**Pneumatic pusher cylinder with mounting plate, 200 mm stroke**

**Who needs it and why**
- Machine builders who push workpieces off a line. They want one unit that bolts on and plugs in: cylinder, mounting plate, pusher head and home signal.
- We expect to sell 400 a year.

**What it must do**
- Push a guided load of up to 1,310 N at 6 bar, over 200 mm, at up to 500 mm/s.
- Carry 3 kg on the head without an outside guide.
- Withstand a stalled push at 10 bar.
- Stop at both ends without a hard knock, adjustable on site. No adjuster may come out under pressure.
- Tell the controller that the head is home: 24 V DC, PNP, four-pin M12 plug. The signal may be on only in the last 10 mm, and must stay off if the head is lost.

**What it must fit**
- Machine face: flat, no pockets, four M12 bolts on a 114 mm square.
- Pushing face at home: 478 mm from the machine face, within 3 mm. Other machines will need other distances, so few pieces should change.
- Cylinder sizes to ISO 15552, G3/8 ports, 10 mm air tube.
- Room across the stroke: 170 mm high, 190 mm wide, without tubes and leads.
- Mass: 8.5 kg at most, for one fitter to lift.
- Connections and adjusters reachable from one side.

**Where it works**
- Indoors, among chips and dust. It is wiped down each shift, so chips should find few places to lodge.
- Unoiled air and no regreasing.

**Who makes it**
- A pneumatics firm with general machining, sheet metal, welding and finishing, and outside suppliers for castings, forgings, mouldings, profiles, seals and electrical parts.

The designer's answer:

**Force, and the reach to 478 mm**

I start with the bore. At 6 bar a 50 mm piston gives 1,963 mm² x 0.6 MPa = 1,178 N, which is short of 1,310 N before any friction. The next ISO size, 63 mm, gives 3,117 x 0.6 = 1,870 N. The seals take about 5 per cent, so about 1,780 N is left, and the rest of the margin accelerates the load. At 10 bar a stalled push is 3,117 N. With a 20 mm rod the pull is 2,803 N. Those two forces size the parts that carry them.

ISO 15552 fixes 321 mm over the cap faces. With a 15 mm plate, the standard 37 mm rod projection, 19 mm of bare thread, an 8 mm jam nut and a 43 mm head, I reach 443 mm. I need 478. A head 35 mm longer would add 0.36 kg at the end of an unguided rod. A rod 35 mm longer adds 0.09 kg, so I lengthen the rod. The rod thread grows too: bare thread and jam nut use 27 mm, so the standard 32 mm would hold the head by 5 mm. I make it 44 mm, which leaves 17 mm, just over one diameter.

**The rod, fully out**

As a free-ended column from mid-piston to pushing face, 403 mm, the rod buckles at π² x 210,000 x 7,854 / 805² = 25 kN, eight times the stalled push. The 3 kg payload is harder on the guides. Fully out, the bush and the piston are only 58 mm apart, so 29 N at the pushing face puts 29 x 403 / 58, about 200 N, on the bush. The rod and head add about 50 N by their own weight. Over 20 x 20 mm that makes 0.6 MPa, which is light for oil-soaked sintered bronze. A carrier may hold the payload's centre 50 mm ahead of the face; then the payload's share is 29 x 453 / 58, about 230 N, and the pressure 0.7 MPa. At 0.5 m/s that makes 0.35 MPa m/s, against a usual limit of about 1.8. A filled polyamide band guides the piston, whose 62 mm rim stays off the bore.

On a plain head, the load would hang on the grip of a clamp. So the pushing face has two M6 holes for a carrier, 26 mm apart and tapped 12 mm deep. At 8 N m their screws hold about 2 x 8 / (0.2 x 0.006) = 13 kN, well above the 2,803 N pull. Until a carrier is fitted, two brass set screws keep chips out of the holes.

The rod is bought as hardened, ground and chromed bar. I turn only its ends and mill the spanner flats. The piston and two cushion sleeves are clamped against its shoulder by an M12 nut. At 30 N m the nut holds about 30 / (0.2 x 0.012) = 12.5 kN, so the 2,803 N pull can't open the joint.

**A body that sheds chips**

A round tube with four open tie rods would hold the pressure, but chips would pack behind the rods. I take a drawn 6063-T6 profile with a lobe around each rod. Where it holds pressure, its thinnest wall round the bore is 2.5 mm, and the hoop stress at 10 bar is 1 x 31.5 / 2.5 = 13 MPa. The profile is sawn, faced, honed and hard anodised.

Both cap faces must offer M8 threads on a 56.5 mm square, exactly where the tie rods end. A sleeve nut solves both: the tie rod enters 10 mm from inside, and the mounting screw enters from outside. At 10 N m each rod is tightened to about 6.2 kN, against 780 N from the air.

The caps are 6061-T6. Steel would add about 1 kg to each and break the mass limit. Castings would be lighter than solid bar, but 800 caps a year in two versions is little work for two sets of tooling. I saw them from square bar, then turn and mill them.

**Stopping without a knock**

The moving parts and payload weigh about 4.6 kg. At 0.5 m/s that is only 0.6 J. Yet the air keeps pushing: 1,870 N over 21 mm is 39 J. A rubber washer standing 1 mm proud can't be the brake, since stopping in 1 mm means 125 m/s². So an aluminium sleeve enters a lip seal in the cap over the last 21 mm and traps the air, which leaves past an adjustable needle. Balancing the drive takes 1,870 N / 2,626 mm² = 0.71 MPa, which is 7.1 bar of trapped air, or 12 bar on a 10 bar supply. The seals are rated at 16 bar. A polyurethane washer remains as the final stop.

The lip seal floats 1 mm in its groove. On reversal, supply air lifts it and passes around it through 82 mm², more than the 50 mm² airway, so the needle doesn't hold up the return stroke.

A circlip alone would catch the needle's 7.9 mm head only with its two lugs, both on one side. A steel collar with a 6.5 mm hole goes underneath and holds the head all round.

Bought banjo flow controls set the speed. At 500 mm/s the air moves through their 7 mm passage at 3,117 x 500 / 38.5, or 40 m/s. At 6 bar the velocity head is 8.3 x 40² / 2 = 6,600 Pa, or 0.07 bar; the whole loss will show in the speed test.

**Knowing that the head is home**

A reed switch on the barrel would be simplest, but it sees the piston and would report home with the head lying on the floor. I use an inductive M18 sensor that looks at the head itself. The rod can spin, so the head is round and shows the same gap at any angle. The gap is 4.5 mm. The jam nut stays 11 mm away and the rod 15 mm, both outside the 8 mm range, so a lost head gives no signal. At home the head's rear edge lies 4.5 mm behind the sensor's axis, and the signal should drop out soon after the head leaves.

The sensor bracket bolts to the front cap with four M8 screws, so that no screw hole is left open to chips. It consists of a slice of rolled angle, a link plate and a sensor plate, all S235, welded with 5 mm laps. One bent blank would save two pieces and four welds. But then each new home distance needs a new blank with slot and bolt holes, while here only a plain rectangle changes. The bracket ends 3 mm behind the pushing face at home, clear of wide workpieces.

In a plain hole the sensor would need a nut on each side of its plate, and the inner one could be reached only from above or below. So the plate is tapped M18 x 1, and one outer nut locks the sensor. With the air off and the head at home, the fitter screws the sensor in until it touches the head, then backs it out four and a half turns for the 4.5 mm gap.

**Plate, air and lead**

The machine face has no pockets, so the M8 screw heads sink 0.5 mm below the back of the plate. The plate is 150 mm square, which leaves 18 mm from each M12 hole's centre to the edge. If it rests only on its bolts, a 2,803 N pull bends it with 1,400 N x 28.75 mm on each side, under 10 MPa.

Ports, needles, throttles and sensor plug all face the same side. The tube sockets point down and lean toward each other. The rear tube crosses in front of the lower M12 bolt on that side, so the unit is bolted on before that tube is plugged in.

**Putting it together**

Each tie rod gets its rear nut, set to a gauge length and locked, and passes through the rear cap. The barrel slides over the rods, then come the greased piston and the front cap with its gland. The rods align the barrel and the front cap before the spigots enter. After the front nuts come flow controls, plate, bracket, sensor, jam nut, head and the head's set screws. For service, a slot lets the bracket come off sideways with the head in place. The gland unscrews from the front once the head and jam nut are off.

**Check against the brief**

- Push 1,310 N at 6 bar, stroke 200 mm: met at a standstill, with about 1,780 N available.
- Stalled push at 10 bar: met by calculation, with 3,117 N against 25 kN in buckling and 780 N against 6.2 kN on each tie rod; proof test to follow.
- 3 kg unguided: met for load, with the payload's centre up to 50 mm ahead of the pushing face. The carrier bolts to the head's two M6 holes, and it can turn with the rod. Question to the buyer: must the payload keep its angle? If so, the rod needs a guide against turning, which the model lacks. Bush wear is to be tested, as the 58 mm guide span is short.
- 500 mm/s under full load, and without a knock: to be tested. The 0.6 J leaves out the guided load, so the buyer must first tell me its mass.
- Captive adjusters: met for the needles; to be tested for the throttle screws in the bought flow controls.
- Home signal: 24 V PNP and M12 plug met; off with the head lost, met by the gaps. Switching within 10 mm is to be tested. On a round head the sensor is sure only to about 5 mm, so the 4.5 mm gap has little to spare, and at home the head covers only about 13 mm of the sensor's 18 mm face. If the signal isn't sure there, the gap must be set smaller.
- Machine face and 478 mm: met. The head can be trimmed 4 mm back and 1 mm forward, but this also moves the switch point, and beyond 3 mm back the bracket stands in front of the pushing face.
- Other home distances: met; the rod and the link plate change.
- ISO 15552: met at the caps, ports and rod thread size; missed on rod projection (72 mm against 37) and thread length (44 against 32). A spare must be ordered with both extensions. Question to the buyer: is this longer rod acceptable, or must the rod stay standard and a longer, heavier head make up the distance, with the sensor moved back to that head's rear edge?
- Room: met, 150 mm high and 170 mm wide, against 170 and 190 mm.
- Mass: met, about 7.5 kg against 8.5: plate 2.5, caps 1.0, barrel 0.6, tie rods and nuts 0.6, moving parts 1.6, bracket 0.7, the rest 0.5.
- One-side access: met for ports, needles, throttles and sensor plug, and for setting and locking the sensor's gap.
- Chips: partly met. The tie rods are enclosed, the rod is wiped, and screws close the bracket's screw holes and the head's tapped holes, though their sockets and slots can hold a few chips. So can the bracket's 60 mm hole, which leaves an open groove 7.5 mm wide and about 6 mm deep round the front cap's pilot. That hole must shrink to 46 mm, just over the pilot; the model doesn't have this yet. The needle recesses stay open, so the need is missed there. They must get soft, removable plugs, whose shape has to be worked out. Only 1.5 mm is free above each circlip, so a plug must grip in the collar's hole, which is just 1.5 mm deep, and the circlip's lugs reach 0.4 mm over that hole. Whether such plugs stay in when wiped must be tried. The rod's turned ends are bare steel and can rust, so before release the bar must become chromed stainless steel, or the ends must be plated after turning.
- Unoiled air without regreasing: to be tested.

I haven't yet put the plugs for the needle recesses, the 46 mm bracket hole and the rust protection of the rod's ends into the model that follows. I won't release it without them, the open tests above and the buyer's answers on the rod and on the guided load's mass.

design.py (build123d, millimetres) builds the pieces and their assembly, and ends with product, the parts list, where each made piece names the folder of its shop programs. Its other words: bodies: what moves as one, the first standing still; joins: how the copies of a body hold; joints: a tree, each at 0 in the pose drawn; holds_by: the pair that keeps a setting, or hand, or load; flexible: thin and springy; stops: copies that meet at the end of a range; cables: drawn only; order: each copy with the way it comes from, and how far; show: about six seconds of the product at work; stands: false if it is held, hung or bolted down; mounted: what a wall, door or bench holds; yearly: how many are made in a year; spec: the ratings, loads, sizes and flows of such a product; turn: leaves its place by turning; drives: what moves each axis; tools: tool points with their payload. Part 1 of 2:

FILE: design.py
"""ISO 6431 air cylinder, 63 bore x 200 stroke, with extended rod, on a mounting plate, with a pusher head and a home sensor."""
from math import asin, cos, degrees, hypot, radians, sin, tan

from build123d import *


# Cylinder, with the mounting sizes of ISO 6431 / ISO 15552
BORE = 63
STROKE = 200
EXTENDED = 148  # how far the rod is from home
BODY_LENGTH = 121 + STROKE  # ISO 15552 L8 + stroke
BOLT_SQUARE = 56.5  # ISO 15552 TG
BOLT_D, BOLT_PITCH = 8, 1.25  # ISO 15552 RT
BOLT_CLEAR = 9
PILOT_D = 45  # ISO 15552 B
PILOT_PLAY = 0.16  # d11
ROD_EXTENSION = 35
ROD_SHOULDER = 37 + ROD_EXTENSION  # ISO 15552 WH, extended
SLIP = 0.06  # taken off a shaft that slides in its bore
EDGE, SMALL_EDGE = 0.5, 0.3  # broken edges and small lead-ins
LEAD_IN = (1.5, 0.5)  # length and depth of a lead-in that a seal passes
GROOVE_DEPTH, GROOVE_WIDTH = 1.2, 2  # groove for an O-ring of 1.5 cord

# Caps
CAP_SQUARE = 75
CAP_CORNER = 4
CAP_LENGTH = 38
REAR_PILOT = 4  # ISO 15552 VA
FRONT_PILOT = 6
SPIGOT_D = BORE - 0.1
SPIGOT_LENGTH = 8
CAP_INNER = CAP_LENGTH + SPIGOT_LENGTH
SPIGOT_GROOVE_D, SPIGOT_GROOVE_WIDTH, SPIGOT_GROOVE_AT = 59, 3.1, 42
CUSHION_BORE = 27
CUSHION_FLOOR = 2  # where the rear cap's cushion bore ends
CUSHION_GROOVE_D, CUSHION_GROOVE_WIDTH, CUSHION_GROOVE_LAND = 33, 8, 3
CUSHION_GROOVE_AT = CAP_INNER - CUSHION_GROOVE_LAND - CUSHION_GROOVE_WIDTH
VENT_WIDTH, VENT_DEPTH, VENT_END = 4, 1.5, 22  # slot that lets air under a seated bumper to the whole piston
TIE_CLEAR = 8.5
POCKET_D, POCKET_DEPTH = 12.5, 32.1  # a sleeve nut ends just under the face, so a mounting screw can't overstretch its tie rod
PORT_AT, PORT_DROP = 17, 6  # from the outer face; below the axis
PORT_D, PORT_PITCH, PORT_CORE = 16.66, 1.337, 15.25  # G3/8 to ISO 228
PORT_SPOT_D, PORT_SPOT = 23, 0.5  # ISO 1179-1 spot face, kept free of paint
PORT_THREAD = PORT_SPOT + 12 + 4  # ISO 1179-1 full thread, and three pitches for the tap's lead
PORT_DEPTH = PORT_SPOT + 18.5
PORT_X = CAP_SQUARE / 2 - PORT_SPOT
AIRWAY_D = 8

# Cushion needle; depths count from the cap's port face
NEEDLE_AT, NEEDLE_RISE = 29.5, 8  # from the outer face; above the axis
COLLAR_D, COLLAR_DEPTH = 12, 4
COLLAR_BORE, COLLAR_HEIGHT = 6.5, 1.5
CLIP_GROOVE_D, CLIP_GROOVE_WIDTH, CLIP_THICK = 12.5, 1.1, 1  # DIN 472 12 x 1
CLIP_LUG, CLIP_BAND, CLIP_HOLE, CLIP_GAP = 3.4, 1.7, 1.5, 3.6
CLIP_AT = COLLAR_DEPTH - COLLAR_HEIGHT
NEEDLE_BORE, NEEDLE_BORE_DEPTH = 8, 11.5
NEEDLE_THREAD, NEEDLE_PITCH, NEEDLE_THREAD_DEPTH = 5, 0.5, 19.5
NEEDLE_CORE, SEAT_DEPTH, SEAT_D = 4.5, 23.5, 2.5
BYPASS_D, BYPASS_X = 2, 17
NEEDLE_TURNS, NEEDLE_OPEN = 3, 1  # turns from shut to the collar; as set
NEEDLE_HEAD_D, NEEDLE_HEAD = 7.9, 5.5
NEEDLE_GROOVE_AT = 3.5
NEEDLE_NECK_D, NEEDLE_NECK, NEEDLE_SHANK = 4.2, 7, 13
NEEDLE_STEM_D, NEEDLE_TIP_D, NEEDLE_TAPER = 3, 1.5, 25
NEEDLE_SLOT = (1, 1.2)  # width and depth
NEEDLE_SEAT = SEAT_DEPTH - COLLAR_DEPTH - NEEDLE_TURNS * NEEDLE_PITCH  # where the cone meets the seat
NEEDLE_CONE = NEEDLE_SEAT - (NEEDLE_STEM_D - SEAT_D) / 2 / tan(radians(NEEDLE_TAPER))
NEEDLE_LENGTH = NEEDLE_SEAT + (SEAT_D - NEEDLE_TIP_D) / 2 / tan(radians(NEEDLE_TAPER))

# Gland; lengths count from the face of the front cap's pilot
GLAND_D = 35
GLAND_NOSE = 27 - FRONT_PILOT  # ISO 15552 L2
GLAND_SEAT, GLAND_TAIL = 6, 18
GLAND_THREAD, GLAND_PITCH = 32, 1.5
GLAND_RELIEF_D, GLAND_RELIEF = 29.8, 3
GLAND_GROOVE_AT = 3.2
GLAND_THREAD_DEPTH, GLAND_ROOM = 18.5, 22  # depths of the thread and its core in the cap
GLAND_BORE = 20.6
GLAND_SLOTS, GLAND_SLOT_WIDTH, GLAND_SLOT_DEPTH = 4, 5, 3
GLAND_TURN = 27
BUSH_OD, BUSH_LENGTH = 26, 20
ROD_SEAL_OD, ROD_SEAL_LENGTH = 30, 10.7
ROD_SEAL_FLOOR, ROD_SEAL_PLAY = 6.5, 0.3  # the seal lies behind the spanner slots
ROD_SEAL_AT = ROD_SEAL_FLOOR + ROD_SEAL_PLAY
BEAD_D, BEAD_WIDTH, BEAD_AT = 32.2, 2.2, 7.6  # retaining bead of the rod seal, from its inner end

# Barrel, tie rods and sleeve nuts
BARREL_LENGTH = BODY_LENGTH - 2 * CAP_LENGTH
BARREL_OD = 68  # the bore is honed, hard anodised and polished to H9 and Ra 0.4
LOBE_D, LOBE_BLEND = 13, 2
TIE_INSET, TIE_THREAD = 22, 13  # end below the cap's face, and threaded length: each nut holds on 10, two pitches short of the run-out
TIE_LENGTH = BODY_LENGTH - 2 * TIE_INSET
TIE_CHAMFER = 1  # to below the thread's root
SLEEVE_NUT_D, SLEEVE_NUT_LENGTH = 12, 32
SOCKET_AF, SOCKET_DEPTH = 8, 4
SOCKET_PILOT_D, SOCKET_PILOT = 8.2, 5

# Piston, cushion sleeves and rod
PISTON_D, PISTON_BORE = 62, 13
BUMPER_ID, BUMPER_OD, BUMPER_HEIGHT = 22, 40, 3
BUMPER_SEAT_D, BUMPER_SEAT = 42, 2  # recess in each face of the piston, with room to bulge
PISTON_HOME = CAP_INNER + BUMPER_HEIGHT - BUMPER_SEAT
PISTON_LENGTH = BODY_LENGTH - STROKE - 2 * PISTON_HOME
CUP_ID, CUP_HEIGHT, CUP_GROOVE, PISTON_LAND = 53, 5, 5.5, 2
BAND_ID, BAND_WIDTH, BAND_GAP = 60, 8, 6  # the gap, in degrees, takes up heat and damp
MAGNET_ID, MAGNET_WIDTH, MAGNET_GAP = 52, 5, 2
SLEEVE_D, SLEEVE_REACH, SLEEVE_NOSE_D, SLEEVE_TAPER = 25, 30, 23, 3
SLEEVE_LENGTH = SLEEVE_REACH + BUMPER_SEAT
CUSHION_SEAL_D, CUSHION_SEAL_HEIGHT = 31, 7  # its body stands clear of the groove's bottom
CUSHION_RIBS, CUSHION_RIB_WIDTH, CUSHION_FOOT = 6, 3, 1.5  # ribs centre it and end in feet; 80 mm2 stay open round it, against the airway's 50
CUSHION_FLOAT = CUSHION_GROOVE_WIDTH - CUSHION_SEAL_HEIGHT
LIP = 0.4  # how far a free lip stands into the face that it seals on
ROD_D = 20
ROD_PLAY = 0.03  # piston-rod bar is sold hardened, ground, chromed and polished to f7 and Ra 0.2
ROD_BAR_D = ROD_D - ROD_PLAY
ROD_LENGTH = BODY_LENGTH + ROD_SHOULDER - PISTON_HOME - PISTON_LENGTH - SLEEVE_REACH  # shoulder to shoulder
STACK = 2 * SLEEVE_REACH + PISTON_LENGTH
STUB_D, STUB_LENGTH, STUB_CHAMFER = PISTON_BORE - SLIP / 2, STACK + 13, 1.2
NUT_THREAD, NUT_PITCH, STUB_THREAD, STUB_STEP = 12, 1.75, 16, 19  # thread for the piston nut; its length, and where the seat begins
ROD_END_D, ROD_END = 19, 9
ROD_FLATS, ROD_FLAT_LENGTH = 17, 7  # ISO 15552 SW
ROD_TURN = 20
ROD_THREAD, ROD_PITCH = 16, 1.5  # ISO 15552 KK
ROD_THREAD_LENGTH = 32 + 12
ROD_NECK_D, ROD_NECK, ROD_RUN_OUT = 13.7, 4, 1

# Pusher head
JAM_NUT_AT, JAM_NUT_HEIGHT, JAM_NUT_TURN = 19, 8, 45
HEAD_D, HEAD_LENGTH, HEAD_CHAMFER = 41, 43, 1.2
HEAD_THREAD, HEAD_HOLE, DRILL_POINT = 21, 26, 140
FACE_TAPS = (-13, 13)  # places of the tapped holes in the pushing face, for a carrier
FACE_TAP_D, FACE_TAP_PITCH, FACE_TAP_DEPTH, FACE_TAP_HOLE = 6, 1, 12, 15
HEAD_PLUG_LENGTH, HEAD_PLUG_SLOT = 8, (1, 2)  # the slot's width and depth

# Mounting plate
PLATE_SQUARE, PLATE_THICK, PLATE_CORNER = 150, 15, 2
PLATE_HOLE_D, PLATE_HOLE_SQUARE = 14, 114
PLATE_RECESS = REAR_PILOT + 0.5
COUNTERBORE_D, COUNTERBORE_DEPTH = 15, 8.5
SCREW_LENGTH = 25
AXIS_HEIGHT = PLATE_SQUARE / 2

# Sensor bracket; lengths count from the front cap's face
BRACKET_HEIGHT = CAP_SQUARE
ANGLE_WIDTH, ANGLE_LEG, ANGLE_THICK, ANGLE_ROOT = 100, 37, 6.5, 5
ANGLE_REACH = 62  # from the rod's axis to the heel
ANGLE_HOLE_D, ANGLE_SLOT = 60, 28
FLAT_THICK, FLAT_CORNER, LAP = 6, 2, 5
LINK_LENGTH, SENSOR_PLATE_LENGTH = 50, 62
LINK_AT = ANGLE_LEG - LAP
SENSOR_PLATE_AT = LINK_AT + LINK_LENGTH - LAP
LAP_X = ANGLE_REACH - ANGLE_THICK
WELD_LEG, WELD_LENGTH = 5, 40  # a fillet on both edges of each lap
SENSOR_AT = 103.5  # at home the head's rear edge lies 4.5 behind this axis; the head's place on its thread trims the switch point
SENSOR_GAP = 4.5  # set on the sensor's thread and locked by its nut; of the 8 range, 6.5 is assured on a flat target and about 5 on the round head
SENSOR_FACE = HEAD_D / 2 + SENSOR_GAP
SENSOR_D, SENSOR_BARREL, SENSOR_LENGTH, SENSOR_PITCH = 18, 54, 70, 1
SENSOR_NECK_D, SENSOR_NECK, SENSOR_LAMPS, SENSOR_LAMP_D = 10.8, 6.5, 4, 2.6
PLUG_D, PLUG_WELL_D, PLUG_WELL, PLUG_PINS, PLUG_PIN_CIRCLE = 12, 8.4, 8, 4, 5  # M12 A-coded plug to IEC 61076-2-101
SENSOR_NUT_AF, SENSOR_NUT_HEIGHT, SENSOR_WASHER_ID, SENSOR_WASHER_D, SENSOR_WASHER = 24, 4, 18.5, 28, 1

# Banjo flow controls; heights count from the port's spot face
PORT_RING_ID, PORT_RING_OD, PORT_RING = 17, 21, 1.5
BANJO_D, BANJO_STEM_D = 22, 16
BANJO_FOOT, BANJO_TOP, BANJO_HEIGHT = 8, 29.5, 37
BANJO_MID = (BANJO_FOOT + BANJO_TOP) / 2
BANJO_AF, BANJO_CHAMFER, BANJO_NECK_D, BANJO_THREAD = 21, 1, 20, 9
BANJO_BOSS_D, BANJO_BOSS = 17, 12
BANJO_SOCKET, COLLET_D = 25, 19
THROTTLE_D, THROTTLE_RECESS_D = 9, 12
BANJO_AIRWAY, TUBE_D, TUBE_DEPTH = 7, 10, 15
COLLET_STEM_D, COLLET_BARB_D, COLLET_DEPTH, COLLET_BARB = 13, 15, 6, 2
BANJO_REAR_TURN, BANJO_FRONT_TURN = 25, -30  # the tube sockets lean toward each other

BASE = (Align.CENTER, Align.CENTER, Align.MIN)
TOP = (Align.CENTER, Align.CENTER, Align.MAX)
CORNERS = [(x * BOLT_SQUARE / 2, y * BOLT_SQUARE / 2) for x, y in ((1, 1), (-1, 1), (-1, -1), (1, -1))]


def turned(*outline):
    """Half section of a round piece, from (diameter, z) corners."""
    with BuildSketch(Plane.XZ) as section:
        Polygon(*[(d / 2, z) for d, z in outline], align=None)
    return section.sketch


def ring(inner, outer, z0, z1):
    """Half section of a plain ring or groove."""
    return turned((inner, z0), (outer, z0), (outer, z1), (inner, z1))


def port_face(y, z):
    """A place on a cap's port face, with its z pointing out."""
    return Plane(origin=(CAP_SQUARE / 2, y, z), x_dir=(0, 0, 1), z_dir=(1, 0, 0))


def cap_body(up, pilot):
    """What both caps share. The outer face lies on z = 0; up is the sign of the y that points upward when fitted."""
    groove = (SPIGOT_GROOVE_AT - SPIGOT_GROOVE_WIDTH / 2, SPIGOT_GROOVE_AT + SPIGOT_GROOVE_WIDTH / 2)
    pilot_d = PILOT_D - PILOT_PLAY
    with BuildPart() as cap:
        with BuildSketch():
            RectangleRounded(CAP_SQUARE, CAP_SQUARE, CAP_CORNER)
        extrude(amount=CAP_LENGTH)
        # pilot and barrel spigot, with the O-ring's groove
        revolve(turned((0, -pilot), (pilot_d - 2 * EDGE, -pilot), (pilot_d, EDGE - pilot), (pilot_d, 0), (0, 0)), Axis.Z)
        revolve(turned((0, CAP_LENGTH), (SPIGOT_D, CAP_LENGTH), (SPIGOT_D, CAP_INNER - EDGE), (SPIGOT_D - 2 * EDGE, CAP_INNER), (0, CAP_INNER)), Axis.Z)
        revolve(ring(SPIGOT_GROOVE_D, BORE, *groove), Axis.Z, mode=Mode.SUBTRACT)
        # cushion bore, cushion seal's groove and the vent across the bumper's face
        revolve(turned((0, CUSHION_FLOOR), (CUSHION_BORE, CUSHION_FLOOR), (CUSHION_BORE, CAP_INNER - EDGE), (CUSHION_BORE + 2 * EDGE, CAP_INNER), (0, CAP_INNER)), Axis.Z, mode=Mode.SUBTRACT)
        revolve(ring(0, CUSHION_GROOVE_D, CUSHION_GROOVE_AT, CUSHION_GROOVE_AT + CUSHION_GROOVE_WIDTH), Axis.Z, mode=Mode.SUBTRACT)
        with BuildSketch(Plane.XY.offset(CAP_INNER)), Locations((VENT_END / 2, up * NEEDLE_RISE)):
            SlotCenterToCenter(VENT_END, VENT_WIDTH)
        extrude(amount=-VENT_DEPTH, mode=Mode.SUBTRACT)
        # pockets for the sleeve nuts
        with Locations(*CORNERS):
            Cylinder(TIE_CLEAR / 2, CAP_LENGTH, align=BASE, mode=Mode.SUBTRACT)
            Cylinder(POCKET_D / 2, POCKET_DEPTH, align=BASE, mode=Mode.SUBTRACT)
            Cone(POCKET_D / 2 + EDGE, POCKET_D / 2, EDGE, align=BASE, mode=Mode.SUBTRACT)
            # lead-ins for the tie rod, from the pocket and from the barrel
            with Locations((0, 0, POCKET_DEPTH)):
                Cone(TIE_CLEAR / 2 + SMALL_EDGE, TIE_CLEAR / 2, SMALL_EDGE, align=BASE, mode=Mode.SUBTRACT)
            with Locations((0, 0, CAP_LENGTH)):
                Cone(TIE_CLEAR / 2, TIE_CLEAR / 2 + EDGE, EDGE, align=TOP, mode=Mode.SUBTRACT)
        # G3/8 port with its spot face, and the airway into the cushion bore
        with Locations(port_face(-up * PORT_DROP, PORT_AT)):
            for d, depth in ((PORT_SPOT_D, PORT_SPOT), (PORT_D, PORT_THREAD), (PORT_CORE, PORT_DEPTH), (AIRWAY_D, CAP_SQUARE / 2)):
                Cylinder(d / 2, depth, align=TOP, mode=Mode.SUBTRACT)
        # needle's bore down to its seat, the circlip's groove, and the bypass that feeds the seat from the barrel
        with Locations(port_face(up * NEEDLE_RISE, NEEDLE_AT)):
            for d, depth in ((COLLAR_D, COLLAR_DEPTH), (NEEDLE_BORE, NEEDLE_BORE_DEPTH), (NEEDLE_THREAD, NEEDLE_THREAD_DEPTH), (NEEDLE_CORE, SEAT_DEPTH), (SEAT_D, CAP_SQUARE / 2)):
                Cylinder(d / 2, depth, align=TOP, mode=Mode.SUBTRACT)
            for d, depth in ((COLLAR_D, 0), (NEEDLE_BORE, COLLAR_DEPTH)):
                with Locations((0, 0, -depth)):
                    Cone(d / 2, d / 2 + EDGE, EDGE, align=TOP, mode=Mode.SUBTRACT)
            with Locations((0, 0, -CLIP_AT)):
                Cylinder(CLIP_GROOVE_D / 2, CLIP_GROOVE_WIDTH, align=BASE, mode=Mode.SUBTRACT)
        with Locations((BYPASS_X, up * NEEDLE_RISE, NEEDLE_AT)):
            Cylinder(BYPASS_D / 2, CAP_INNER - NEEDLE_AT, align=BASE, mode=Mode.SUBTRACT)
    return cap.part


def make_rear_cap():
    with BuildPart() as cap:
        add(cap_body(1, REAR_PILOT))
    return cap.part


def make_front_cap():
    with BuildPart() as cap:
        add(cap_body(-1, FRONT_PILOT))
        # seat and thread for the gland
        seat, thread, room = (depth - FRONT_PILOT for depth in (GLAND_SEAT, GLAND_THREAD_DEPTH, GLAND_ROOM))
        core = GLAND_THREAD - GLAND_PITCH
        revolve(turned((0, -FRONT_PILOT), (GLAND_D + 2 * LEAD_IN[1], -FRONT_PILOT), (GLAND_D, LEAD_IN[0] - FRONT_PILOT), (GLAND_D, seat),
                       (GLAND_THREAD, seat), (GLAND_THREAD, thread), (core, thread), (core, room), (0, room)), Axis.Z, mode=Mode.SUBTRACT)
    return cap.part


def barrel_outline():
    """Drawn cylinder profile: a tube with a straight-sided lobe round each tie rod."""
    reach = hypot(*CORNERS[0])
    with BuildSketch() as profile:
        Circle(BARREL_OD / 2)
        for turn in (45, -45):
            SlotCenterToCenter(2 * reach, LOBE_D, rotation=turn)
        fillet([v for v in profile.vertices() if abs(hypot(v.X, v.Y) - BARREL_OD / 2) < 0.01 and abs(v.Y) > 1], LOBE_BLEND)
    return profile.sketch


def make_barrel():
    long, deep = LEAD_IN
    with BuildPart() as barrel:
        extrude(barrel_outline(), BARREL_LENGTH)
        revolve(turned((0, 0), (BORE + 2 * deep, 0), (BORE, long), (BORE, BARREL_LENGTH - long), (BORE + 2 * deep, BARREL_LENGTH), (0, BARREL_LENGTH)), Axis.Z, mode=Mode.SUBTRACT)
        with Locations(*CORNERS):
            Cylinder(TIE_CLEAR / 2, BARREL_LENGTH, align=BASE, mode=Mode.SUBTRACT)
        # lead-ins for the tie rods
        chamfer(barrel.edges(Select.LAST).filter_by(GeomType.CIRCLE), EDGE)
    return barrel.part


def make_gland():
    body, neck, bead = GLAND_D - SLIP, -GLAND_SEAT - GLAND_RELIEF, ROD_SEAL_AT + BEAD_AT
    with BuildPart() as gland:
        revolve(turned((0, -GLAND_TAIL), (GLAND_THREAD - 2, -GLAND_TAIL), (GLAND_THREAD, 1 - GLAND_TAIL), (GLAND_THREAD, neck), (GLAND_RELIEF_D, neck), (GLAND_RELIEF_D, -GLAND_SEAT),
                       (body - 2 * SMALL_EDGE, -GLAND_SEAT), (body, SMALL_EDGE - GLAND_SEAT), (body, GLAND_NOSE - EDGE), (body - 2 * EDGE, GLAND_NOSE), (0, GLAND_NOSE)), Axis.Z)
        revolve(ring(GLAND_D - 2 * GROOVE_DEPTH, GLAND_D, -GLAND_GROOVE_AT - GROOVE_WIDTH / 2, -GLAND_GROOVE_AT + GROOVE_WIDTH / 2), Axis.Z, mode=Mode.SUBTRACT)
        # seats for the bush and the rod seal
        revolve(turned((0, -GLAND_TAIL), (BUSH_OD + 2 * EDGE, -GLAND_TAIL), (BUSH_OD, EDGE - GLAND_TAIL), (BUSH_OD, BUSH_LENGTH - GLAND_TAIL), (GLAND_BORE, BUSH_LENGTH - GLAND_TAIL),
                       (GLAND_BORE, ROD_SEAL_FLOOR), (ROD_SEAL_OD, ROD_SEAL_FLOOR), (ROD_SEAL_OD, GLAND_NOSE - LEAD_IN[0]), (ROD_SEAL_OD + 2 * LEAD_IN[1], GLAND_NOSE), (0, GLAND_NOSE)), Axis.Z, mode=Mode.SUBTRACT)
        revolve(ring(0, BEAD_D, bead, bead + BEAD_WIDTH), Axis.Z, mode=Mode.SUBTRACT)
        # spanner slots
        with Locations((0, 0, GLAND_NOSE)), PolarLocations(GLAND_D / 2, GLAND_SLOTS):
            Box(GLAND_D / 2, GLAND_SLOT_WIDTH, GLAND_SLOT_DEPTH, align=TOP, mode=Mode.SUBTRACT)
    return gland.part


def make_tie_rod():
    with BuildPart() as rod:
        Cylinder(BOLT_D / 2, TIE_LENGTH, align=BASE)
        chamfer(rod.edges().filter_by(GeomType.CIRCLE), TIE_CHAMFER)
    return rod.part


def make_sleeve_nut():
    """Tapped through: the tie rod enters by the countersink below, a mounting screw through the hexagon socket."""
    with BuildPart() as nut:
        Cylinder(SLEEVE_NUT_D / 2, SLEEVE_NUT_LENGTH, align=BASE)
        chamfer(nut.edges().filter_by(GeomType.CIRCLE), SMALL_EDGE)
        with Locations((0, 0, SLEEVE_NUT_LENGTH)):
            CounterBoreHole(BOLT_D / 2, SOCKET_PILOT_D / 2, SOCKET_PILOT)
        Cone(BOLT_D / 2 + SMALL_EDGE, BOLT_D / 2, SMALL_EDGE, align=BASE, mode=Mode.SUBTRACT)
        with BuildSketch(Plane.XY.offset(SLEEVE_NUT_LENGTH)):
            RegularPolygon(SOCKET_AF / 2, 6, major_radius=False)
        extrude(amount=-SOCKET_DEPTH, mode=Mode.SUBTRACT)
    return nut.part


def make_cushion_needle():
    root = NEEDLE_BORE - 2 * GROOVE_DEPTH
    with BuildPart() as needle:
        revolve(turned((0, 0), (NEEDLE_HEAD_D, 0), (NEEDLE_HEAD_D, -NEEDLE_HEAD), (NEEDLE_NECK_D, -NEEDLE_HEAD), (NEEDLE_NECK_D, -NEEDLE_NECK), (NEEDLE_THREAD, -NEEDLE_NECK),
                       (NEEDLE_THREAD, EDGE - NEEDLE_SHANK), (NEEDLE_THREAD - 2 * EDGE, -NEEDLE_SHANK), (NEEDLE_STEM_D, -NEEDLE_SHANK), (NEEDLE_STEM_D, -NEEDLE_CONE),
                       (NEEDLE_TIP_D, -NEEDLE_LENGTH), (0, -NEEDLE_LENGTH)), Axis.Z)
        revolve(ring(root, NEEDLE_BORE, -NEEDLE_GROOVE_AT - GROOVE_WIDTH / 2, -NEEDLE_GROOVE_AT + GROOVE_WIDTH / 2), Axis.Z, mode=Mode.SUBTRACT)
        Box(NEEDLE_BORE, *NEEDLE_SLOT, align=TOP, mode=Mode.SUBTRACT)
    return needle.part


def make_needle_collar():
    """It lies under a circlip, and keeps the needle from being screwed out."""
    with BuildPart() as collar:
        Cylinder((COLLAR_D - SLIP) / 2, COLLAR_HEIGHT, align=BASE)
        chamfer(collar.edges().filter_by(GeomType.CIRCLE).sort_by(Axis.Z)[0], SMALL_EDGE)
        Hole(COLLAR_BORE / 2)
    return collar.part


def make_piston():
    mid = PISTON_LENGTH / 2
    with BuildPart() as piston:
        Cylinder(PISTON_D / 2, PISTON_LENGTH, align=BASE)
        Hole(PISTON_BORE / 2)
        # seats for the bumpers
        with Locations((0, 0, 0), (0, 0, PISTON_LENGTH - BUMPER_SEAT)):
            Cylinder(BUMPER_SEAT_D / 2, BUMPER_SEAT, align=BASE, mode=Mode.SUBTRACT)
        rims = piston.edges().filter_by(GeomType.CIRCLE).group_by(SortBy.RADIUS)
        chamfer(rims[0] + rims[-1], EDGE)
        # grooves for the two U-cups, the guide band, the magnet under it and the O-ring on the rod
        for z in (PISTON_LAND, PISTON_LENGTH - PISTON_LAND - CUP_GROOVE):
            revolve(ring(CUP_ID, BORE, z, z + CUP_GROOVE), Axis.Z, mode=Mode.SUBTRACT)
        for root, width in ((BAND_ID, BAND_WIDTH), (MAGNET_ID, MAGNET_WIDTH)):
            revolve(ring(root, BORE, mid - width / 2, mid + width / 2), Axis.Z, mode=Mode.SUBTRACT)
        revolve(ring(0, PISTON_BORE + 2 * GROOVE_DEPTH, mid - GROOVE_WIDTH / 2, mid + GROOVE_WIDTH / 2), Axis.Z, mode=Mode.SUBTRACT)
    return piston.part


def make_cushion_sleeve():
    """Its neck carries a bumper, which its shoulder traps against the piston."""
    with BuildPart() as sleeve:
        revolve(turned((0, 0), (BUMPER_ID, 0), (BUMPER_ID, BUMPER_HEIGHT), (SLEEVE_D, BUMPER_HEIGHT), (SLEEVE_D, SLEEVE_LENGTH - SLEEVE_TAPER),
                       (SLEEVE_NOSE_D, SLEEVE_LENGTH), (0, SLEEVE_LENGTH)), Axis.Z)
        Hole(PISTON_BORE / 2)
        chamfer(sleeve.edges().filter_by(GeomType.CIRCLE).sort_by(SortBy.RADIUS)[:2], EDGE)
    return sleeve.part


def make_piston_rod():
    rod, end, tip = ROD_BAR_D, ROD_LENGTH - ROD_END, ROD_LENGTH + ROD_THREAD_LENGTH
    with BuildPart() as piston_rod:
        revolve(turned((0, -STUB_LENGTH), (NUT_THREAD - 2 * STUB_CHAMFER, -STUB_LENGTH), (NUT_THREAD, STUB_CHAMFER - STUB_LENGTH), (NUT_THREAD, STUB_STEP - STUB_LENGTH),
                       (STUB_D, STUB_STEP + LEAD_IN[0] - STUB_LENGTH), (STUB_D, 0), (rod, 0), (rod, end), (ROD_END_D, end + LEAD_IN[0]), (ROD_END_D, ROD_LENGTH),
                       (ROD_NECK_D, ROD_LENGTH), (ROD_NECK_D, ROD_LENGTH + ROD_NECK), (ROD_THREAD, ROD_LENGTH + ROD_NECK + ROD_RUN_OUT), (ROD_THREAD, tip - 1), (ROD_THREAD - 2, tip), (0, tip)), Axis.Z)
        # spanner flats
        with Locations((0, 0, ROD_LENGTH)), GridLocations(0, ROD_FLATS + ROD_D, 1, 2):
            Box(ROD_D, ROD_D, ROD_FLAT_LENGTH, align=TOP, mode=Mode.SUBTRACT)
    return piston_rod.part


def make_pusher_head():
    with BuildPart() as head:
        Cylinder(HEAD_D / 2, HEAD_LENGTH, align=BASE)
        chamfer(head.edges().filter_by(GeomType.CIRCLE), HEAD_CHAMFER)
        # blind tapped hole for the rod
        core = ROD_THREAD - ROD_PITCH
        revolve(turned((0, 0), (ROD_THREAD + 2 * EDGE, 0), (ROD_THREAD, EDGE), (ROD_THREAD, HEAD_THREAD), (core, HEAD_THREAD), (core, HEAD_HOLE),
                       (0, HEAD_HOLE + core / 2 / tan(radians(DRILL_POINT / 2)))), Axis.Z, mode=Mode.SUBTRACT)
        # tapped holes for a carrier
        with Locations(*[(x, 0, HEAD_LENGTH) for x in FACE_TAPS]):
            for d, depth in ((FACE_TAP_D, FACE_TAP_DEPTH), (FACE_TAP_D - FACE_TAP_PITCH, FACE_TAP_HOLE)):
                Cylinder(d / 2, depth, align=TOP, mode=Mode.SUBTRACT)
            Cone(FACE_TAP_D / 2, FACE_TAP_D / 2 + EDGE, EDGE, align=TOP, mode=Mode.SUBTRACT)
    return head.part


def make_mounting_plate():
    """Its back lies on z = 0."""
    with BuildPart() as plate:
        with BuildSketch():
            RectangleRounded(PLATE_SQUARE, PLATE_SQUARE, PLATE_CORNER)
        extrude(amount=PLATE_THICK)
        with GridLocations(PLATE_HOLE_SQUARE, PLATE_HOLE_SQUARE, 2, 2):
            Hole(PLATE_HOLE_D / 2)
        with Locations(*CORNERS):
            Hole(BOLT_CLEAR / 2)
            Cylinder(COUNTERBORE_D / 2, COUNTERBORE_DEPTH, align=BASE, mode=Mode.SUBTRACT)
        # recess for the ISO 15552 pilot
        with Locations((0, 0, PLATE_THICK)):
            Cylinder(PILOT_D / 2, PLATE_RECESS, align=TOP, mode=Mode.SUBTRACT)
            Cone(PILOT_D / 2, PILOT_D / 2 + EDGE, EDGE, align=TOP, mode=Mode.SUBTRACT)
    return plate.part


def make_bracket_angle():
    """The face that lies on the cap is z = 0; the slot lets it pass sideways over the rod."""
    left = ANGLE_REACH - ANGLE_WIDTH
    with BuildPart() as angle:
        with BuildSketch(Plane.XZ) as section:
            Polygon((left, 0), (ANGLE_REACH, 0), (ANGLE_REACH, ANGLE_LEG), (LAP_X, ANGLE_LEG), (LAP_X, ANGLE_THICK), (left, ANGLE_THICK), align=None)
            fillet(section.vertices().sort_by_distance((LAP_X, ANGLE_THICK))[0], ANGLE_ROOT)
        extrude(amount=BRACKET_HEIGHT / 2, both=True)
        with BuildSketch():
            Circle(ANGLE_HOLE_D / 2)
            Rectangle(CAP_SQUARE, ANGLE_SLOT, align=(Align.MAX, Align.CENTER))
            with Locations(*CORNERS):
                Circle(BOLT_CLEAR / 2)
        extrude(amount=ANGLE_THICK, mode=Mode.SUBTRACT)
    return angle.part


def make_link_plate():
    with BuildPart() as plate:
        with BuildSketch():
            RectangleRounded(LINK_LENGTH, BRACKET_HEIGHT, FLAT_CORNER, align=(Align.MIN, Align.CENTER))
        extrude(amount=FLAT_THICK)
    return plate.part


def make_sensor_plate():
    with BuildPart() as plate:
        with BuildSketch():
            RectangleRounded(SENSOR_PLATE_LENGTH, BRACKET_HEIGHT, FLAT_CORNER, align=(Align.MIN, Align.CENTER))
            with Locations((SENSOR_AT - SENSOR_PLATE_AT, 0)):
                Circle(SENSOR_D / 2, mode=Mode.SUBTRACT)
        extrude(amount=FLAT_THICK)
    return plate.part


# Bought parts
def make_weld_bead():
    """The filler metal of one fillet weld, with its root along z."""
    with BuildPart() as bead:
        with BuildSketch(Plane.XZ):
            SlotOverall(WELD_LENGTH, 2 * WELD_LEG, rotation=90)
            split(bisect_by=Plane.YZ)
        revolve(axis=Axis.Z, revolution_arc=90)
    return bead.part


def make_u_cup(inner, outer, height):
    """Heel on z = 0, lips toward +z and the pressure."""
    w = outer - inner
    with BuildPart() as seal:
        revolve(turned((inner + 0.1 * w, 0), (outer - 0.1 * w, 0), (outer - 0.1 * w, 0.35 * height), (outer + 2 * LIP, 0.85 * height), (outer - 0.1 * w, height), (outer - 0.25 * w, height),
                       (outer - 0.42 * w, 0.45 * height), (inner + 0.42 * w, 0.45 * height), (inner + 0.25 * w, height), (inner + 0.1 * w, height), (inner - 2 * LIP, 0.85 * height), (inner + 0.1 * w, 0.35 * height)), Axis.Z)
    return seal.part


def make_cushion_seal():
    """Also the cushion's check valve. Trapped air presses its heel, z = 0, on the groove's wall; supply air lifts it onto its feet and passes between the ribs."""
    sleeve, out, top = SLEEVE_D, CUSHION_SEAL_D, CUSHION_SEAL_HEIGHT - CUSHION_FOOT
    with BuildPart() as seal:
        with BuildSketch(Plane.XY.offset(CUSHION_FOOT)):
            Circle((CUSHION_GROOVE_D - 2 * SLIP) / 2)
            Circle(out / 2 - 1, mode=Mode.SUBTRACT)
            with PolarLocations(out / 2, CUSHION_RIBS):
                Rectangle(2 * CUSHION_RIB_WIDTH, CUSHION_RIB_WIDTH, mode=Mode.INTERSECT)
        extrude(amount=top)
        revolve(turned((sleeve + 1, 0), (out, 0), (out, top), (out - 2.4, top), (out - 3, 2.5), (sleeve + 2.4, 2.5), (sleeve + 1, top), (sleeve, top), (sleeve - 2 * LIP, top - 0.4), (sleeve + 1, 1.5)), Axis.Z)
    return seal.part


def make_rod_seal():
    """Pressure lips at z = 0, wiping lip at the top, and a bead that snaps into the gland."""
    lip, rod, out, back = ROD_D - 2 * LIP, ROD_D, ROD_SEAL_OD, BEAD_AT + BEAD_WIDTH
    with BuildPart() as seal:
        revolve(turned((rod + 1, 0), (rod + 2.5, 0), (rod + 4.5, 2.5), (out - 4.5, 2.5), (out - 2.5, 0), (out - 1, 0), (out + 2 * LIP, 0.8), (out, 3), (out, BEAD_AT), (BEAD_D, BEAD_AT + 1),
                       (BEAD_D, back), (rod + 6, back), (rod + 5, BEAD_AT), (rod + 4, BEAD_AT), (rod + 1.5, ROD_SEAL_LENGTH), (lip, ROD_SEAL_LENGTH),
                       (rod + 1, BEAD_AT), (rod + 1, 3), (lip, 0.8)), Axis.Z)
    return seal.part


def make_ring(inner, outer, height):
    with BuildPart() as plain:
        revolve(ring(inner, outer, 0, height), Axis.Z)
    return plain.part


def make_split_ring(inner, outer, width, gap):
    with BuildPart() as band:
        revolve(ring(inner, outer, -width / 2, width / 2), Axis.Z, 360 - gap)
    return band.part


def make_circlip():
    """DIN 472, as it lies in its groove."""
    outer = CLIP_GROOVE_D / 2
    reach, across = outer - CLIP_LUG + CLIP_HOLE, CLIP_GAP / 2 + CLIP_HOLE
    turn = asin(across / reach)
    with BuildPart() as clip:
        with BuildSketch() as flat:
            Circle(outer + CLIP_BAND)
            with Locations((0, -0.2 * CLIP_BAND)):
                Circle(outer - 0.8 * CLIP_BAND, mode=Mode.SUBTRACT)
            # lugs, with holes for the pliers
            with Locations(Rot(0, 0, degrees(turn))), Locations((-CLIP_GAP / 4, -outer)):
                Rectangle(2 * CLIP_HOLE + CLIP_GAP / 2, 2 * CLIP_LUG)
            mirror(about=Plane.YZ)
            Circle(outer, mode=Mode.INTERSECT)
            Rectangle(CLIP_GAP, 2 * outer, align=(Align.CENTER, Align.MAX), mode=Mode.SUBTRACT)
            fillet(flat.vertices(), 0.2 * CLIP_BAND)
            with Locations(*[(side * across, -reach * cos(turn)) for side in (-1, 1)]):
                Circle(CLIP_HOLE / 2, mode=Mode.SUBTRACT)
        extrude(amount=CLIP_THICK)
    return clip.part


def make_o_ring(bore, cord):
    with BuildPart() as o_ring:
        Torus((bore + cord) / 2, cord / 2)
    return o_ring.part


def make_rod_bush():
    with BuildPart() as bush:
        revolve(ring(ROD_D, BUSH_OD, 0, BUSH_LENGTH), Axis.Z)
        chamfer(bush.edges().filter_by(GeomType.CIRCLE), 0.6)
    return bush.part


def make_nut(d, flats, height):
    with BuildPart() as nut:
        with BuildSketch():
            RegularPolygon(flats / 2, 6, major_radius=False)
        extrude(amount=height)
        bevel = 0.1 * flats * tan(radians(30))
        revolve(turned((d, 0), (flats - 0.1, 0), (1.2 * flats, bevel), (1.2 * flats, height - bevel), (flats - 0.1, height), (d, height)), Axis.Z, mode=Mode.INTERSECT)
    return nut.part


def make_socket_screw():
    """ISO 4762 M8."""
    with BuildPart() as screw:
        revolve(turned((0, -SCREW_LENGTH), (6.8, -SCREW_LENGTH), (BOLT_D, 0.6 - SCREW_LENGTH), (BOLT_D, 0), (13, 0), (13, 7.2), (11.6, 8), (0, 8)), Axis.Z)
        with BuildSketch(Plane.XY.offset(8)):
            RegularPolygon(3, 6, major_radius=False)
        extrude(amount=-4.4, mode=Mode.SUBTRACT)
    return screw.part


def make_head_plug():
    """Slotted set screw, with its slotted end on z = 0."""
    with BuildPart() as plug:
        Cylinder(FACE_TAP_D / 2, HEAD_PLUG_LENGTH, align=TOP)
        chamfer(plug.edges().filter_by(GeomType.CIRCLE), EDGE)
        Box(2 * FACE_TAP_D, *HEAD_PLUG_SLOT, align=TOP, mode=Mode.SUBTRACT)
    return plug.part


def make_banjo_stem():
    """The hollow bolt of a flow control, with its throttle screw sunk in the head; the spot face is z = 0."""
    flange, corners = BANJO_FOOT - PORT_RING, BANJO_D + 2 * EDGE
    with BuildPart() as stem:
        with BuildSketch(Plane.XY.offset(BANJO_TOP)):
            RegularPolygon(BANJO_AF / 2, 6, major_radius=False)
        extrude(amount=BANJO_HEIGHT - BANJO_TOP)
        # turned corners and chamfer of the hexagon
        revolve(turned((0, BANJO_TOP), (corners, BANJO_TOP), (corners, BANJO_HEIGHT - BANJO_CHAMFER), (corners - 3 * BANJO_CHAMFER, BANJO_HEIGHT), (0, BANJO_HEIGHT)), Axis.Z, mode=Mode.INTERSECT)
        revolve(turned((0, -BANJO_THREAD), (PORT_D - 2, -BANJO_THREAD), (PORT_D, 1 - BANJO_THREAD), (PORT_D, PORT_RING), (BANJO_NECK_D, PORT_RING), (BANJO_NECK_D, flange),
                       (BANJO_D, flange), (BANJO_D, BANJO_FOOT), (BANJO_STEM_D, BANJO_FOOT), (BANJO_STEM_D, BANJO_TOP), (0, BANJO_TOP)), Axis.Z)
        # air passage and cross hole
        revolve(ring(0, AIRWAY_D, -BANJO_THREAD, BANJO_MID + TUBE_D / 2), Axis.Z, mode=Mode.SUBTRACT)
        with Locations(Plane.YZ), Locations((0, BANJO_MID)):
            Cylinder(BANJO_AIRWAY / 2, BANJO_D, align=BASE, mode=Mode.SUBTRACT)
        # slotted throttle screw
        revolve(ring(THROTTLE_D, THROTTLE_RECESS_D, BANJO_HEIGHT - 5, BANJO_HEIGHT), Axis.Z, mode=Mode.SUBTRACT)
        with Locations((0, 0, BANJO_HEIGHT)):
            Cylinder(THROTTLE_RECESS_D / 2, 2, align=TOP, mode=Mode.SUBTRACT)
            Box(THROTTLE_D + 1, 1.2, 3.5, align=TOP, mode=Mode.SUBTRACT)
    return stem.part


def make_banjo_body():
    """The swivel body, with its push-in socket along +x."""
    boss, socket = BANJO_BOSS_D / 2, BANJO_D / 2 - SMALL_EDGE
    with BuildPart() as body:
        revolve(ring(0, BANJO_D, BANJO_FOOT, BANJO_TOP), Axis.Z)
        with BuildSketch(Plane.XZ), Locations((0, BANJO_MID)):
            Polygon((-BANJO_BOSS, 0), (BANJO_SOCKET, 0), (BANJO_SOCKET, socket - 1), (BANJO_SOCKET - 1, socket), (BANJO_BOSS, socket), (boss, boss),
                    (1 - BANJO_BOSS, boss), (-BANJO_BOSS, boss - 1), align=None)
        revolve(axis=Axis((0, 0, BANJO_MID), (1, 0, 0)))
        Hole(BANJO_STEM_D / 2)
        with Locations(Plane.YZ), Locations((0, BANJO_MID, BANJO_SOCKET)):
            for d, depth in ((BANJO_AIRWAY, BANJO_SOCKET), (TUBE_D, TUBE_DEPTH), (COLLET_STEM_D, COLLET_DEPTH)):
                Cylinder(d / 2, depth, align=TOP, mode=Mode.SUBTRACT)
            with Locations((0, 0, -COLLET_DEPTH)):
                Cylinder(COLLET_BARB_D / 2, COLLET_BARB, align=BASE, mode=Mode.SUBTRACT)
    return body.part


def make_banjo_collet():
    """The release ring of the push-in socket."""
    barb = COLLET_BARB - COLLET_DEPTH
    with BuildPart() as collet:
        revolve(turned((TUBE_D, -COLLET_DEPTH), (COLLET_BARB_D, -COLLET_DEPTH), (COLLET_BARB_D, barb), (COLLET_STEM_D, barb), (COLLET_STEM_D, 1.5),
                       (COLLET_D, 1.5), (COLLET_D, 3), (TUBE_D + 2 * EDGE, 3), (TUBE_D, 3 - EDGE)), Axis.Z)
    return collet.part


def make_sensor():
    """Sensing face on z = 0, keyed plug at the top."""
    neck, well = SENSOR_BARREL + SENSOR_NECK, SENSOR_LENGTH - PLUG_WELL
    with BuildPart() as sensor:
        revolve(turned((0, 0), (SENSOR_D - 2 * EDGE, 0), (SENSOR_D, EDGE), (SENSOR_D, SENSOR_BARREL - EDGE), (SENSOR_D - 2 * EDGE, SENSOR_BARREL),
                       (SENSOR_NECK_D, SENSOR_BARREL), (SENSOR_NECK_D, neck), (PLUG_D, neck + EDGE), (PLUG_D, SENSOR_LENGTH - EDGE), (PLUG_D - 2 * EDGE, SENSOR_LENGTH),
                       (PLUG_WELL_D, SENSOR_LENGTH), (PLUG_WELL_D, well), (0, well)), Axis.Z)
        # pins and key
        with Locations((0, 0, well)):
            with PolarLocations(PLUG_PIN_CIRCLE / 2, PLUG_PINS, 45):
                Cylinder(0.5, PLUG_WELL - 2, align=BASE)
            with Locations((PLUG_WELL_D / 2, 0)):
                Box(2, 1.4, PLUG_WELL - 1, align=BASE)
        # lamp windows
        with Locations((0, 0, SENSOR_BARREL + SENSOR_NECK / 2)), PolarLocations(SENSOR_NECK_D / 2, SENSOR_LAMPS), Locations(Plane.YZ):
            Cylinder(SENSOR_LAMP_D / 2, 2 * EDGE, mode=Mode.SUBTRACT)
    return sensor.part


# Places. The rod points to -y; a station is a distance from the plate's face.
def forward(station, turn=0):
    """On the axis, with z toward the rod's end."""
    return Location((0, -station, AXIS_HEIGHT), (90, 0, -turn))


def backward(station):
    """On the axis, with z toward the plate."""
    return Location((0, -station, AXIS_HEIGHT), (-90, 0, 0))


def sideways(x, station, rise=0, turn=0):
    """With z toward +x, and x toward the rod's end, or turned down from there."""
    return Location(Plane(origin=(x, -station, AXIS_HEIGHT + rise), x_dir=(0, -cos(radians(turn)), -sin(radians(turn))), z_dir=(1, 0, 0)))

PISTON_AT = PISTON_HOME + EXTENDED
PISTON_MID = PISTON_AT + PISTON_LENGTH / 2
PISTON_FACES = (backward(PISTON_AT + BUMPER_SEAT), forward(PISTON_AT + PISTON_LENGTH - BUMPER_SEAT))
ROD_AT = PISTON_AT + PISTON_LENGTH + SLEEVE_REACH
HEAD_AT = ROD_AT + ROD_LENGTH + JAM_NUT_AT + JAM_NUT_HEIGHT
GLAND_AT = BODY_LENGTH + FRONT_PILOT
NEEDLE_X = CAP_SQUARE / 2 - COLLAR_DEPTH - (NEEDLE_TURNS - NEEDLE_OPEN) * NEEDLE_PITCH
NEEDLE_STATIONS = (NEEDLE_AT, BODY_LENGTH - NEEDLE_AT)
CAPS = (forward(0), backward(BODY_LENGTH))
PORTS = (sideways(PORT_X, PORT_AT, -PORT_DROP, 90 - BANJO_REAR_TURN), sideways(PORT_X, BODY_LENGTH - PORT_AT, -PORT_DROP, 90 - BANJO_FRONT_TURN))
# each weld's root, and the turn that lays the bead into its corner
WELDS = ((ANGLE_LEG, -90), (LINK_AT, 90), (LINK_AT + LINK_LENGTH, 180), (SENSOR_PLATE_AT, 0))
TUBE_SOCKET = Location((BANJO_SOCKET, 0, BANJO_MID), (0, 90, 0))

if __name__ == "__main__":
    tie_rod, sleeve_nut, screw = make_tie_rod(), make_sleeve_nut(), make_socket_screw()
    needle, collar, circlip, sleeve = make_cushion_needle(), make_needle_collar(), make_circlip(), make_cushion_sleeve()
    piston_seal = make_u_cup(CUP_ID, BORE, CUP_HEIGHT)
    cushion_seal = make_cushion_seal()
    bumper = make_ring(BUMPER_ID, BUMPER_OD, BUMPER_HEIGHT)
    head_plug = make_head_plug()
    stem, body, collet = make_banjo_stem(), make_banjo_body(), make_banjo_collet()
    sensor_nut = make_nut(SENSOR_D, SENSOR_NUT_AF, SENSOR_NUT_HEIGHT)
    sensor_washer = make_ring(SENSOR_WASHER_ID, SENSOR_WASHER_D, SENSOR_WASHER)
    bead = make_weld_bead()
    sensor_station = BODY_LENGTH + SENSOR_AT
    assembly = Compound(children=[
        forward(-PLATE_THICK) * make_mounting_plate(),  # Mounting plate-1
        *[backward(COUNTERBORE_DEPTH - PLATE_THICK) * Pos(x, -y) * screw for x, y in CORNERS],  # Plate screw
        CAPS[0] * make_rear_cap(),  # Rear cap-1
        CAPS[1] * make_front_cap(),  # Front cap-1
        forward(CAP_LENGTH) * make_barrel(),  # Barrel-1
        *[forward(TIE_INSET) * Pos(x, y) * tie_rod for x, y in CORNERS],  # Tie rod
        *[cap * Pos(x, y, POCKET_DEPTH) * Rot(180, 0, 0) * sleeve_nut for cap in CAPS for x, y in CORNERS],  # Sleeve nut
        *[cap * Pos(0, 0, SPIGOT_GROOVE_AT) * make_o_ring(58, 2.5) for cap in CAPS],  # Barrel O-ring
        *[cap * Pos(0, 0, CUSHION_GROOVE_AT) * cushion_seal for cap in CAPS],  # Cushion seal
        *[sideways(NEEDLE_X, station, NEEDLE_RISE) * needle for station in NEEDLE_STATIONS],  # Cushion needle
        *[sideways(NEEDLE_X - NEEDLE_GROOVE_AT, station, NEEDLE_RISE) * make_o_ring(5.5, 1.5) for station in NEEDLE_STATIONS],  # Needle O-ring
        *[sideways(CAP_SQUARE / 2 - COLLAR_DEPTH, station, NEEDLE_RISE) * collar for station in NEEDLE_STATIONS],  # Needle collar
        *[sideways(CAP_SQUARE / 2 - CLIP_AT, station, NEEDLE_RISE) * circlip for station in NEEDLE_STATIONS],  # Needle circlip
        forward(GLAND_AT, GLAND_TURN) * make_gland(),  # Gland-1
        forward(GLAND_AT - GLAND_GROOVE_AT) * make_o_ring(32, 1.5),  # Gland O-ring-1
        forward(GLAND_AT - GLAND_TAIL) * make_rod_bush(),  # Rod bush-1
        forward(GLAND_AT + ROD_SEAL_AT) * make_rod_seal(),  # Rod seal-1
        forward(ROD_AT, ROD_TURN) * make_piston_rod(),  # Piston rod-1
        forward(PISTON_AT) * make_piston(),  # Piston-1
        *[face * sleeve for face in PISTON_FACES],  # Cushion sleeve
        *[face * bumper for face in PISTON_FACES],  # Bumper
        backward(PISTON_AT - SLEEVE_REACH) * make_nut(NUT_THREAD, 18, 10.8),  # Piston nut-1
        forward(PISTON_MID) * make_o_ring(PISTON_BORE, 1.5),  # Piston O-ring-1
        *[face(PISTON_MID) * Pos(0, 0, (PISTON_LENGTH - CUP_GROOVE - CUP_HEIGHT) / 2 - PISTON_LAND) * piston_seal for face in (backward, forward)],  # Piston seal
        forward(PISTON_MID) * make_split_ring(MAGNET_ID, BAND_ID - 0.2, MAGNET_WIDTH - 0.1, MAGNET_GAP),  # Magnet band-1
        forward(PISTON_MID, 180) * make_split_ring(BAND_ID, BORE - SLIP, BAND_WIDTH - 0.1, BAND_GAP),  # Guide band-1
        forward(HEAD_AT - JAM_NUT_HEIGHT, JAM_NUT_TURN) * make_nut(ROD_THREAD, 24, JAM_NUT_HEIGHT),  # Jam nut-1
        forward(HEAD_AT) * make_pusher_head(),  # Pusher head-1
        *[forward(HEAD_AT + HEAD_LENGTH - EDGE) * Pos(x, 0) * head_plug for x in FACE_TAPS],  # Head plug
        *[port * make_ring(PORT_RING_ID, PORT_RING_OD, PORT_RING) for port in PORTS],  # Port seal
        *[port * stem for port in PORTS],  # Flow control stem
        *[port * body for port in PORTS],  # Flow control body
        *[port * TUBE_SOCKET * collet for port in PORTS],  # Flow control collet
        forward(BODY_LENGTH) * make_bracket_angle(),  # Bracket angle-1
        *[forward(BODY_LENGTH + ANGLE_THICK) * Pos(x, y) * screw for x, y in CORNERS],  # Bracket screw
        sideways(LAP_X - FLAT_THICK, BODY_LENGTH + LINK_AT) * make_link_plate(),  # Link plate-1
        sideways(LAP_X, BODY_LENGTH + SENSOR_PLATE_AT) * make_sensor_plate(),  # Sensor plate-1
        *[Location((LAP_X, -BODY_LENGTH - root, AXIS_HEIGHT), (0, 0, turn)) * bead for root, turn in WELDS],  # Weld bead
        sideways(SENSOR_FACE, sensor_station) * make_sensor(),  # Home sensor-1
        sideways(LAP_X + FLAT_THICK, sensor_station) * sensor_washer,  # Sensor washer-1
        sideways(LAP_X + FLAT_THICK + SENSOR_WASHER, sensor_station) * sensor_nut,  # Sensor nut-1
    ])


def thread(male, d, pitch, start, end):
    """A thread between two points, or between two heights on the piece's axis."""
    start, end = (list(p) if isinstance(p, tuple) else [0, 0, p] for p in (start, end))
    return {"male": male, "d": d, "pitch": pitch, "from": start, "to": end}


def cap_threads(up):
    face = CAP_SQUARE / 2
    port, needle = (-up * PORT_DROP, PORT_AT), (up * NEEDLE_RISE, NEEDLE_AT)
    return [thread(False, PORT_D, PORT_PITCH, (PORT_X, *port), (face - PORT_THREAD, *port)),
            thread(False, NEEDLE_THREAD, NEEDLE_PITCH, (face - NEEDLE_BORE_DEPTH, *needle), (face - NEEDLE_THREAD_DEPTH, *needle))]


def put(*copies, way=None, travel=None, **more):
    return {"put": list(copies), **({"from": way, "travel": travel} if way else {}), **more}


def numbered(piece, first, last):
    return [f"{piece}-{k}" for k in range(first, last + 1)]


FROM_FRONT, FROM_REAR, FROM_RIGHT, FROM_LEFT = [0, -1, 0], [0, 1, 0], [1, 0, 0], [-1, 0, 0]


def cap_steps(cap, k, inside):
    return [put(cap),
            put(f"Cushion seal-{k}", way=inside, travel=20),
            put(f"Barrel O-ring-{k}", way=inside, travel=15),
            {"group": f"needle {k}", "steps": [put(f"Cushion needle-{k}"), put(f"Needle O-ring-{k}", way=FROM_RIGHT, travel=10)]},
            put(f"@needle {k}", way=FROM_RIGHT, travel=30),
            put(f"Needle collar-{k}", way=FROM_RIGHT, travel=10),
            put(f"Needle circlip-{k}", way=FROM_RIGHT, travel=10)]


def tube_mouth(port):
    return list((port * TUBE_SOCKET * Pos(0, 0, -4)).position)


def flow_control(k):
    return [f"Flow control {part}-{k}" for part in ("stem", "body", "collet")]


FLOW_CONTROL = "banjo one-way flow control G3/8, 10 mm push-in tube, exhaust throttle with recessed screw, 10 bar"
CAP_BLACK = "#1c222b paint"
PLATE_BROWN, PRIMER, BRACKET_BROWN = "#2f2723 paint", "#573520 paint", "#493325 paint"
PUSH = 1870  # N at 6 bar
PEAK = 3117  # N at 10 bar
HOME, OUT = -EXTENDED, STROKE - EXTENDED
CUSHION = 21  # travel over which a sleeve is in its seal
NEEDLE_RANGE = [-360 * NEEDLE_OPEN, 360 * (NEEDLE_TURNS - NEEDLE_OPEN)]  # from shut to the collar
# each end with its port, a station in the trapped air, and a place of the rod within that cushion
CUSHIONED = (("rear", PORTS[0], CAP_INNER + CUSHION / 3, HOME + CUSHION * 2 / 3), ("front", PORTS[1], BODY_LENGTH - CAP_INNER - CUSHION / 3, OUT - CUSHION * 2 / 3))

product = {
    "name": "ISO 6431 air cylinder 63 x 200 with extended rod, mounting plate, pusher head and home sensor",
    "yearly": 400,
    "pieces": {
        "Mounting plate": {"folder": "mounting_plate", "material": "mild steel S235", "finish": PLATE_BROWN},
        "Rear cap": {"folder": "rear_cap", "material": "aluminium 6061-T6", "finish": CAP_BLACK, "threads": cap_threads(1)},
        "Front cap": {"folder": "front_cap", "material": "aluminium 6061-T6", "finish": CAP_BLACK,
                      "threads": [*cap_threads(-1), thread(False, GLAND_THREAD, GLAND_PITCH, GLAND_SEAT - FRONT_PILOT, GLAND_THREAD_DEPTH - FRONT_PILOT)]},
        "Barrel": {"folder": "barrel", "material": "aluminium 6063-T6", "finish": "anodised aluminium"},
        "Gland": {"folder": "gland", "material": "free-cutting steel 11SMnPb30", "finish": "#45412f zinc steel",
                  "threads": [thread(True, GLAND_THREAD, GLAND_PITCH, -GLAND_TAIL, -GLAND_SEAT - GLAND_RELIEF)]},
        "Tie rod": {"folder": "tie_rod", "material": "steel C45", "finish": "zinc steel",
                    "threads": [thread(True, BOLT_D, BOLT_PITCH, 0, TIE_THREAD), thread(True, BOLT_D, BOLT_PITCH, TIE_LENGTH, TIE_LENGTH - TIE_THREAD)]},
        "Sleeve nut": {"folder": "sleeve_nut", "material": "free-cutting steel 11SMnPb30", "finish": "blackened steel",
                       "threads": [thread(False, BOLT_D, BOLT_PITCH, 0, SLEEVE_NUT_LENGTH - SOCKET_PILOT)]},
        "Cushion needle": {"folder": "cushion_needle", "material": "brass C360", "finish": "brass",
                           "threads": [thread(True, NEEDLE_THREAD, NEEDLE_PITCH, -NEEDLE_SHANK, -NEEDLE_NECK)]},
        "Needle collar": {"folder": "needle_collar", "material": "free-cutting steel 11SMnPb30", "finish": "blackened steel"},
        "Piston": {"folder": "piston", "material": "aluminium 6061-T6", "finish": "aluminium"},
        "Cushion sleeve": {"folder": "cushion_sleeve", "material": "aluminium 6061-T6", "finish": "anodised aluminium"},
        "Piston rod": {"folder": "piston_rod", "material": "hardened shaft steel", "finish": "chrome",
                       "threads": [thread(True, ROD_THREAD, ROD_PITCH, ROD_LENGTH + ROD_THREAD_LENGTH, ROD_LENGTH + ROD_NECK), thread(True, NUT_THREAD, NUT_PITCH, -STUB_LENGTH, STUB_THREAD - STUB_LENGTH)]},
        "Pusher head": {"folder": "pusher_head", "material": "steel C45", "finish": PRIMER,
                        "threads": [thread(False, ROD_THREAD, ROD_PITCH, 0, HEAD_THREAD),
                                    *[thread(False, FACE_TAP_D, FACE_TAP_PITCH, (x, 0, HEAD_LENGTH), (x, 0, HEAD_LENGTH - FACE_TAP_DEPTH)) for x in FACE_TAPS]]},
        "Bracket angle": {"folder": "bracket_angle", "material": "mild steel S235", "finish": BRACKET_BROWN},
        "Link plate": {"folder": "link_plate", "material": "mild steel S235", "finish": BRACKET_BROWN},
        "Sensor plate": {"folder": "sensor_plate", "material": "mild steel S235", "finish": BRACKET_BROWN,  # its thread is kept free of paint
                         "threads": [thread(False, SENSOR_D, SENSOR_PITCH, (SENSOR_AT - SENSOR_PLATE_AT, 0, 0), (SENSOR_AT - SENSOR_PLATE_AT, 0, FLAT_THICK))]},
        "Weld bead": {"bought": "MAG filler wire ISO 14341-A G3Si1, melted into a fillet 5 x 40", "material": "mild steel S235", "finish": BRACKET_BROWN, "grams": 5.6},
        "Plate screw": {"bought": "ISO4762 M8x25", "finish": "blackened steel"},
        "Bracket screw": {"bought": "ISO4762 M8x25", "finish": "blackened steel"},
        "Piston nut": {"bought": "ISO4032 M12", "finish": "zinc steel"},
        "Jam nut": {"bought": "ISO4035 M16x1.5", "finish": "zinc steel"},
        "Head plug": {"bought": "slotted set screw M6 x 8, flat point, brass", "material": "brass C360", "finish": "brass", "grams": 1.3,
                      "threads": [thread(True, FACE_TAP_D, FACE_TAP_PITCH, -HEAD_PLUG_LENGTH, 0)]},
        "Needle circlip": {"bought": "bore circlip DIN 472 12 x 1, groove 12.5 x 1.1", "material": "spring steel", "flexible": True, "finish": "blackened steel", "grams": 0.4},
        "Barrel O-ring": {"bought": "ORING 58x2.5", "material": "rubber NBR", "finish": "black rubber"},
        "Gland O-ring": {"bought": "ORING 32x1.5", "material": "rubber NBR", "finish": "black rubber"},
        "Piston O-ring": {"bought": "ORING 13x1.5", "material": "rubber NBR", "finish": "black rubber"},
        "Needle O-ring": {"bought": "ORING 5.5x1.5", "material": "rubber NBR", "finish": "black rubber"},
        "Piston seal": {"bought": "pneumatic piston U-cup seal 63 x 53 x 5, 16 bar", "material": "rubber NBR", "finish": "black rubber", "grams": 4},
        "Cushion seal": {"bought": "pneumatic cushion seal 25 x 33 x 7, floating, with ribs for free return flow, 16 bar", "material": "rubber NBR", "finish": "black rubber", "grams": 2},
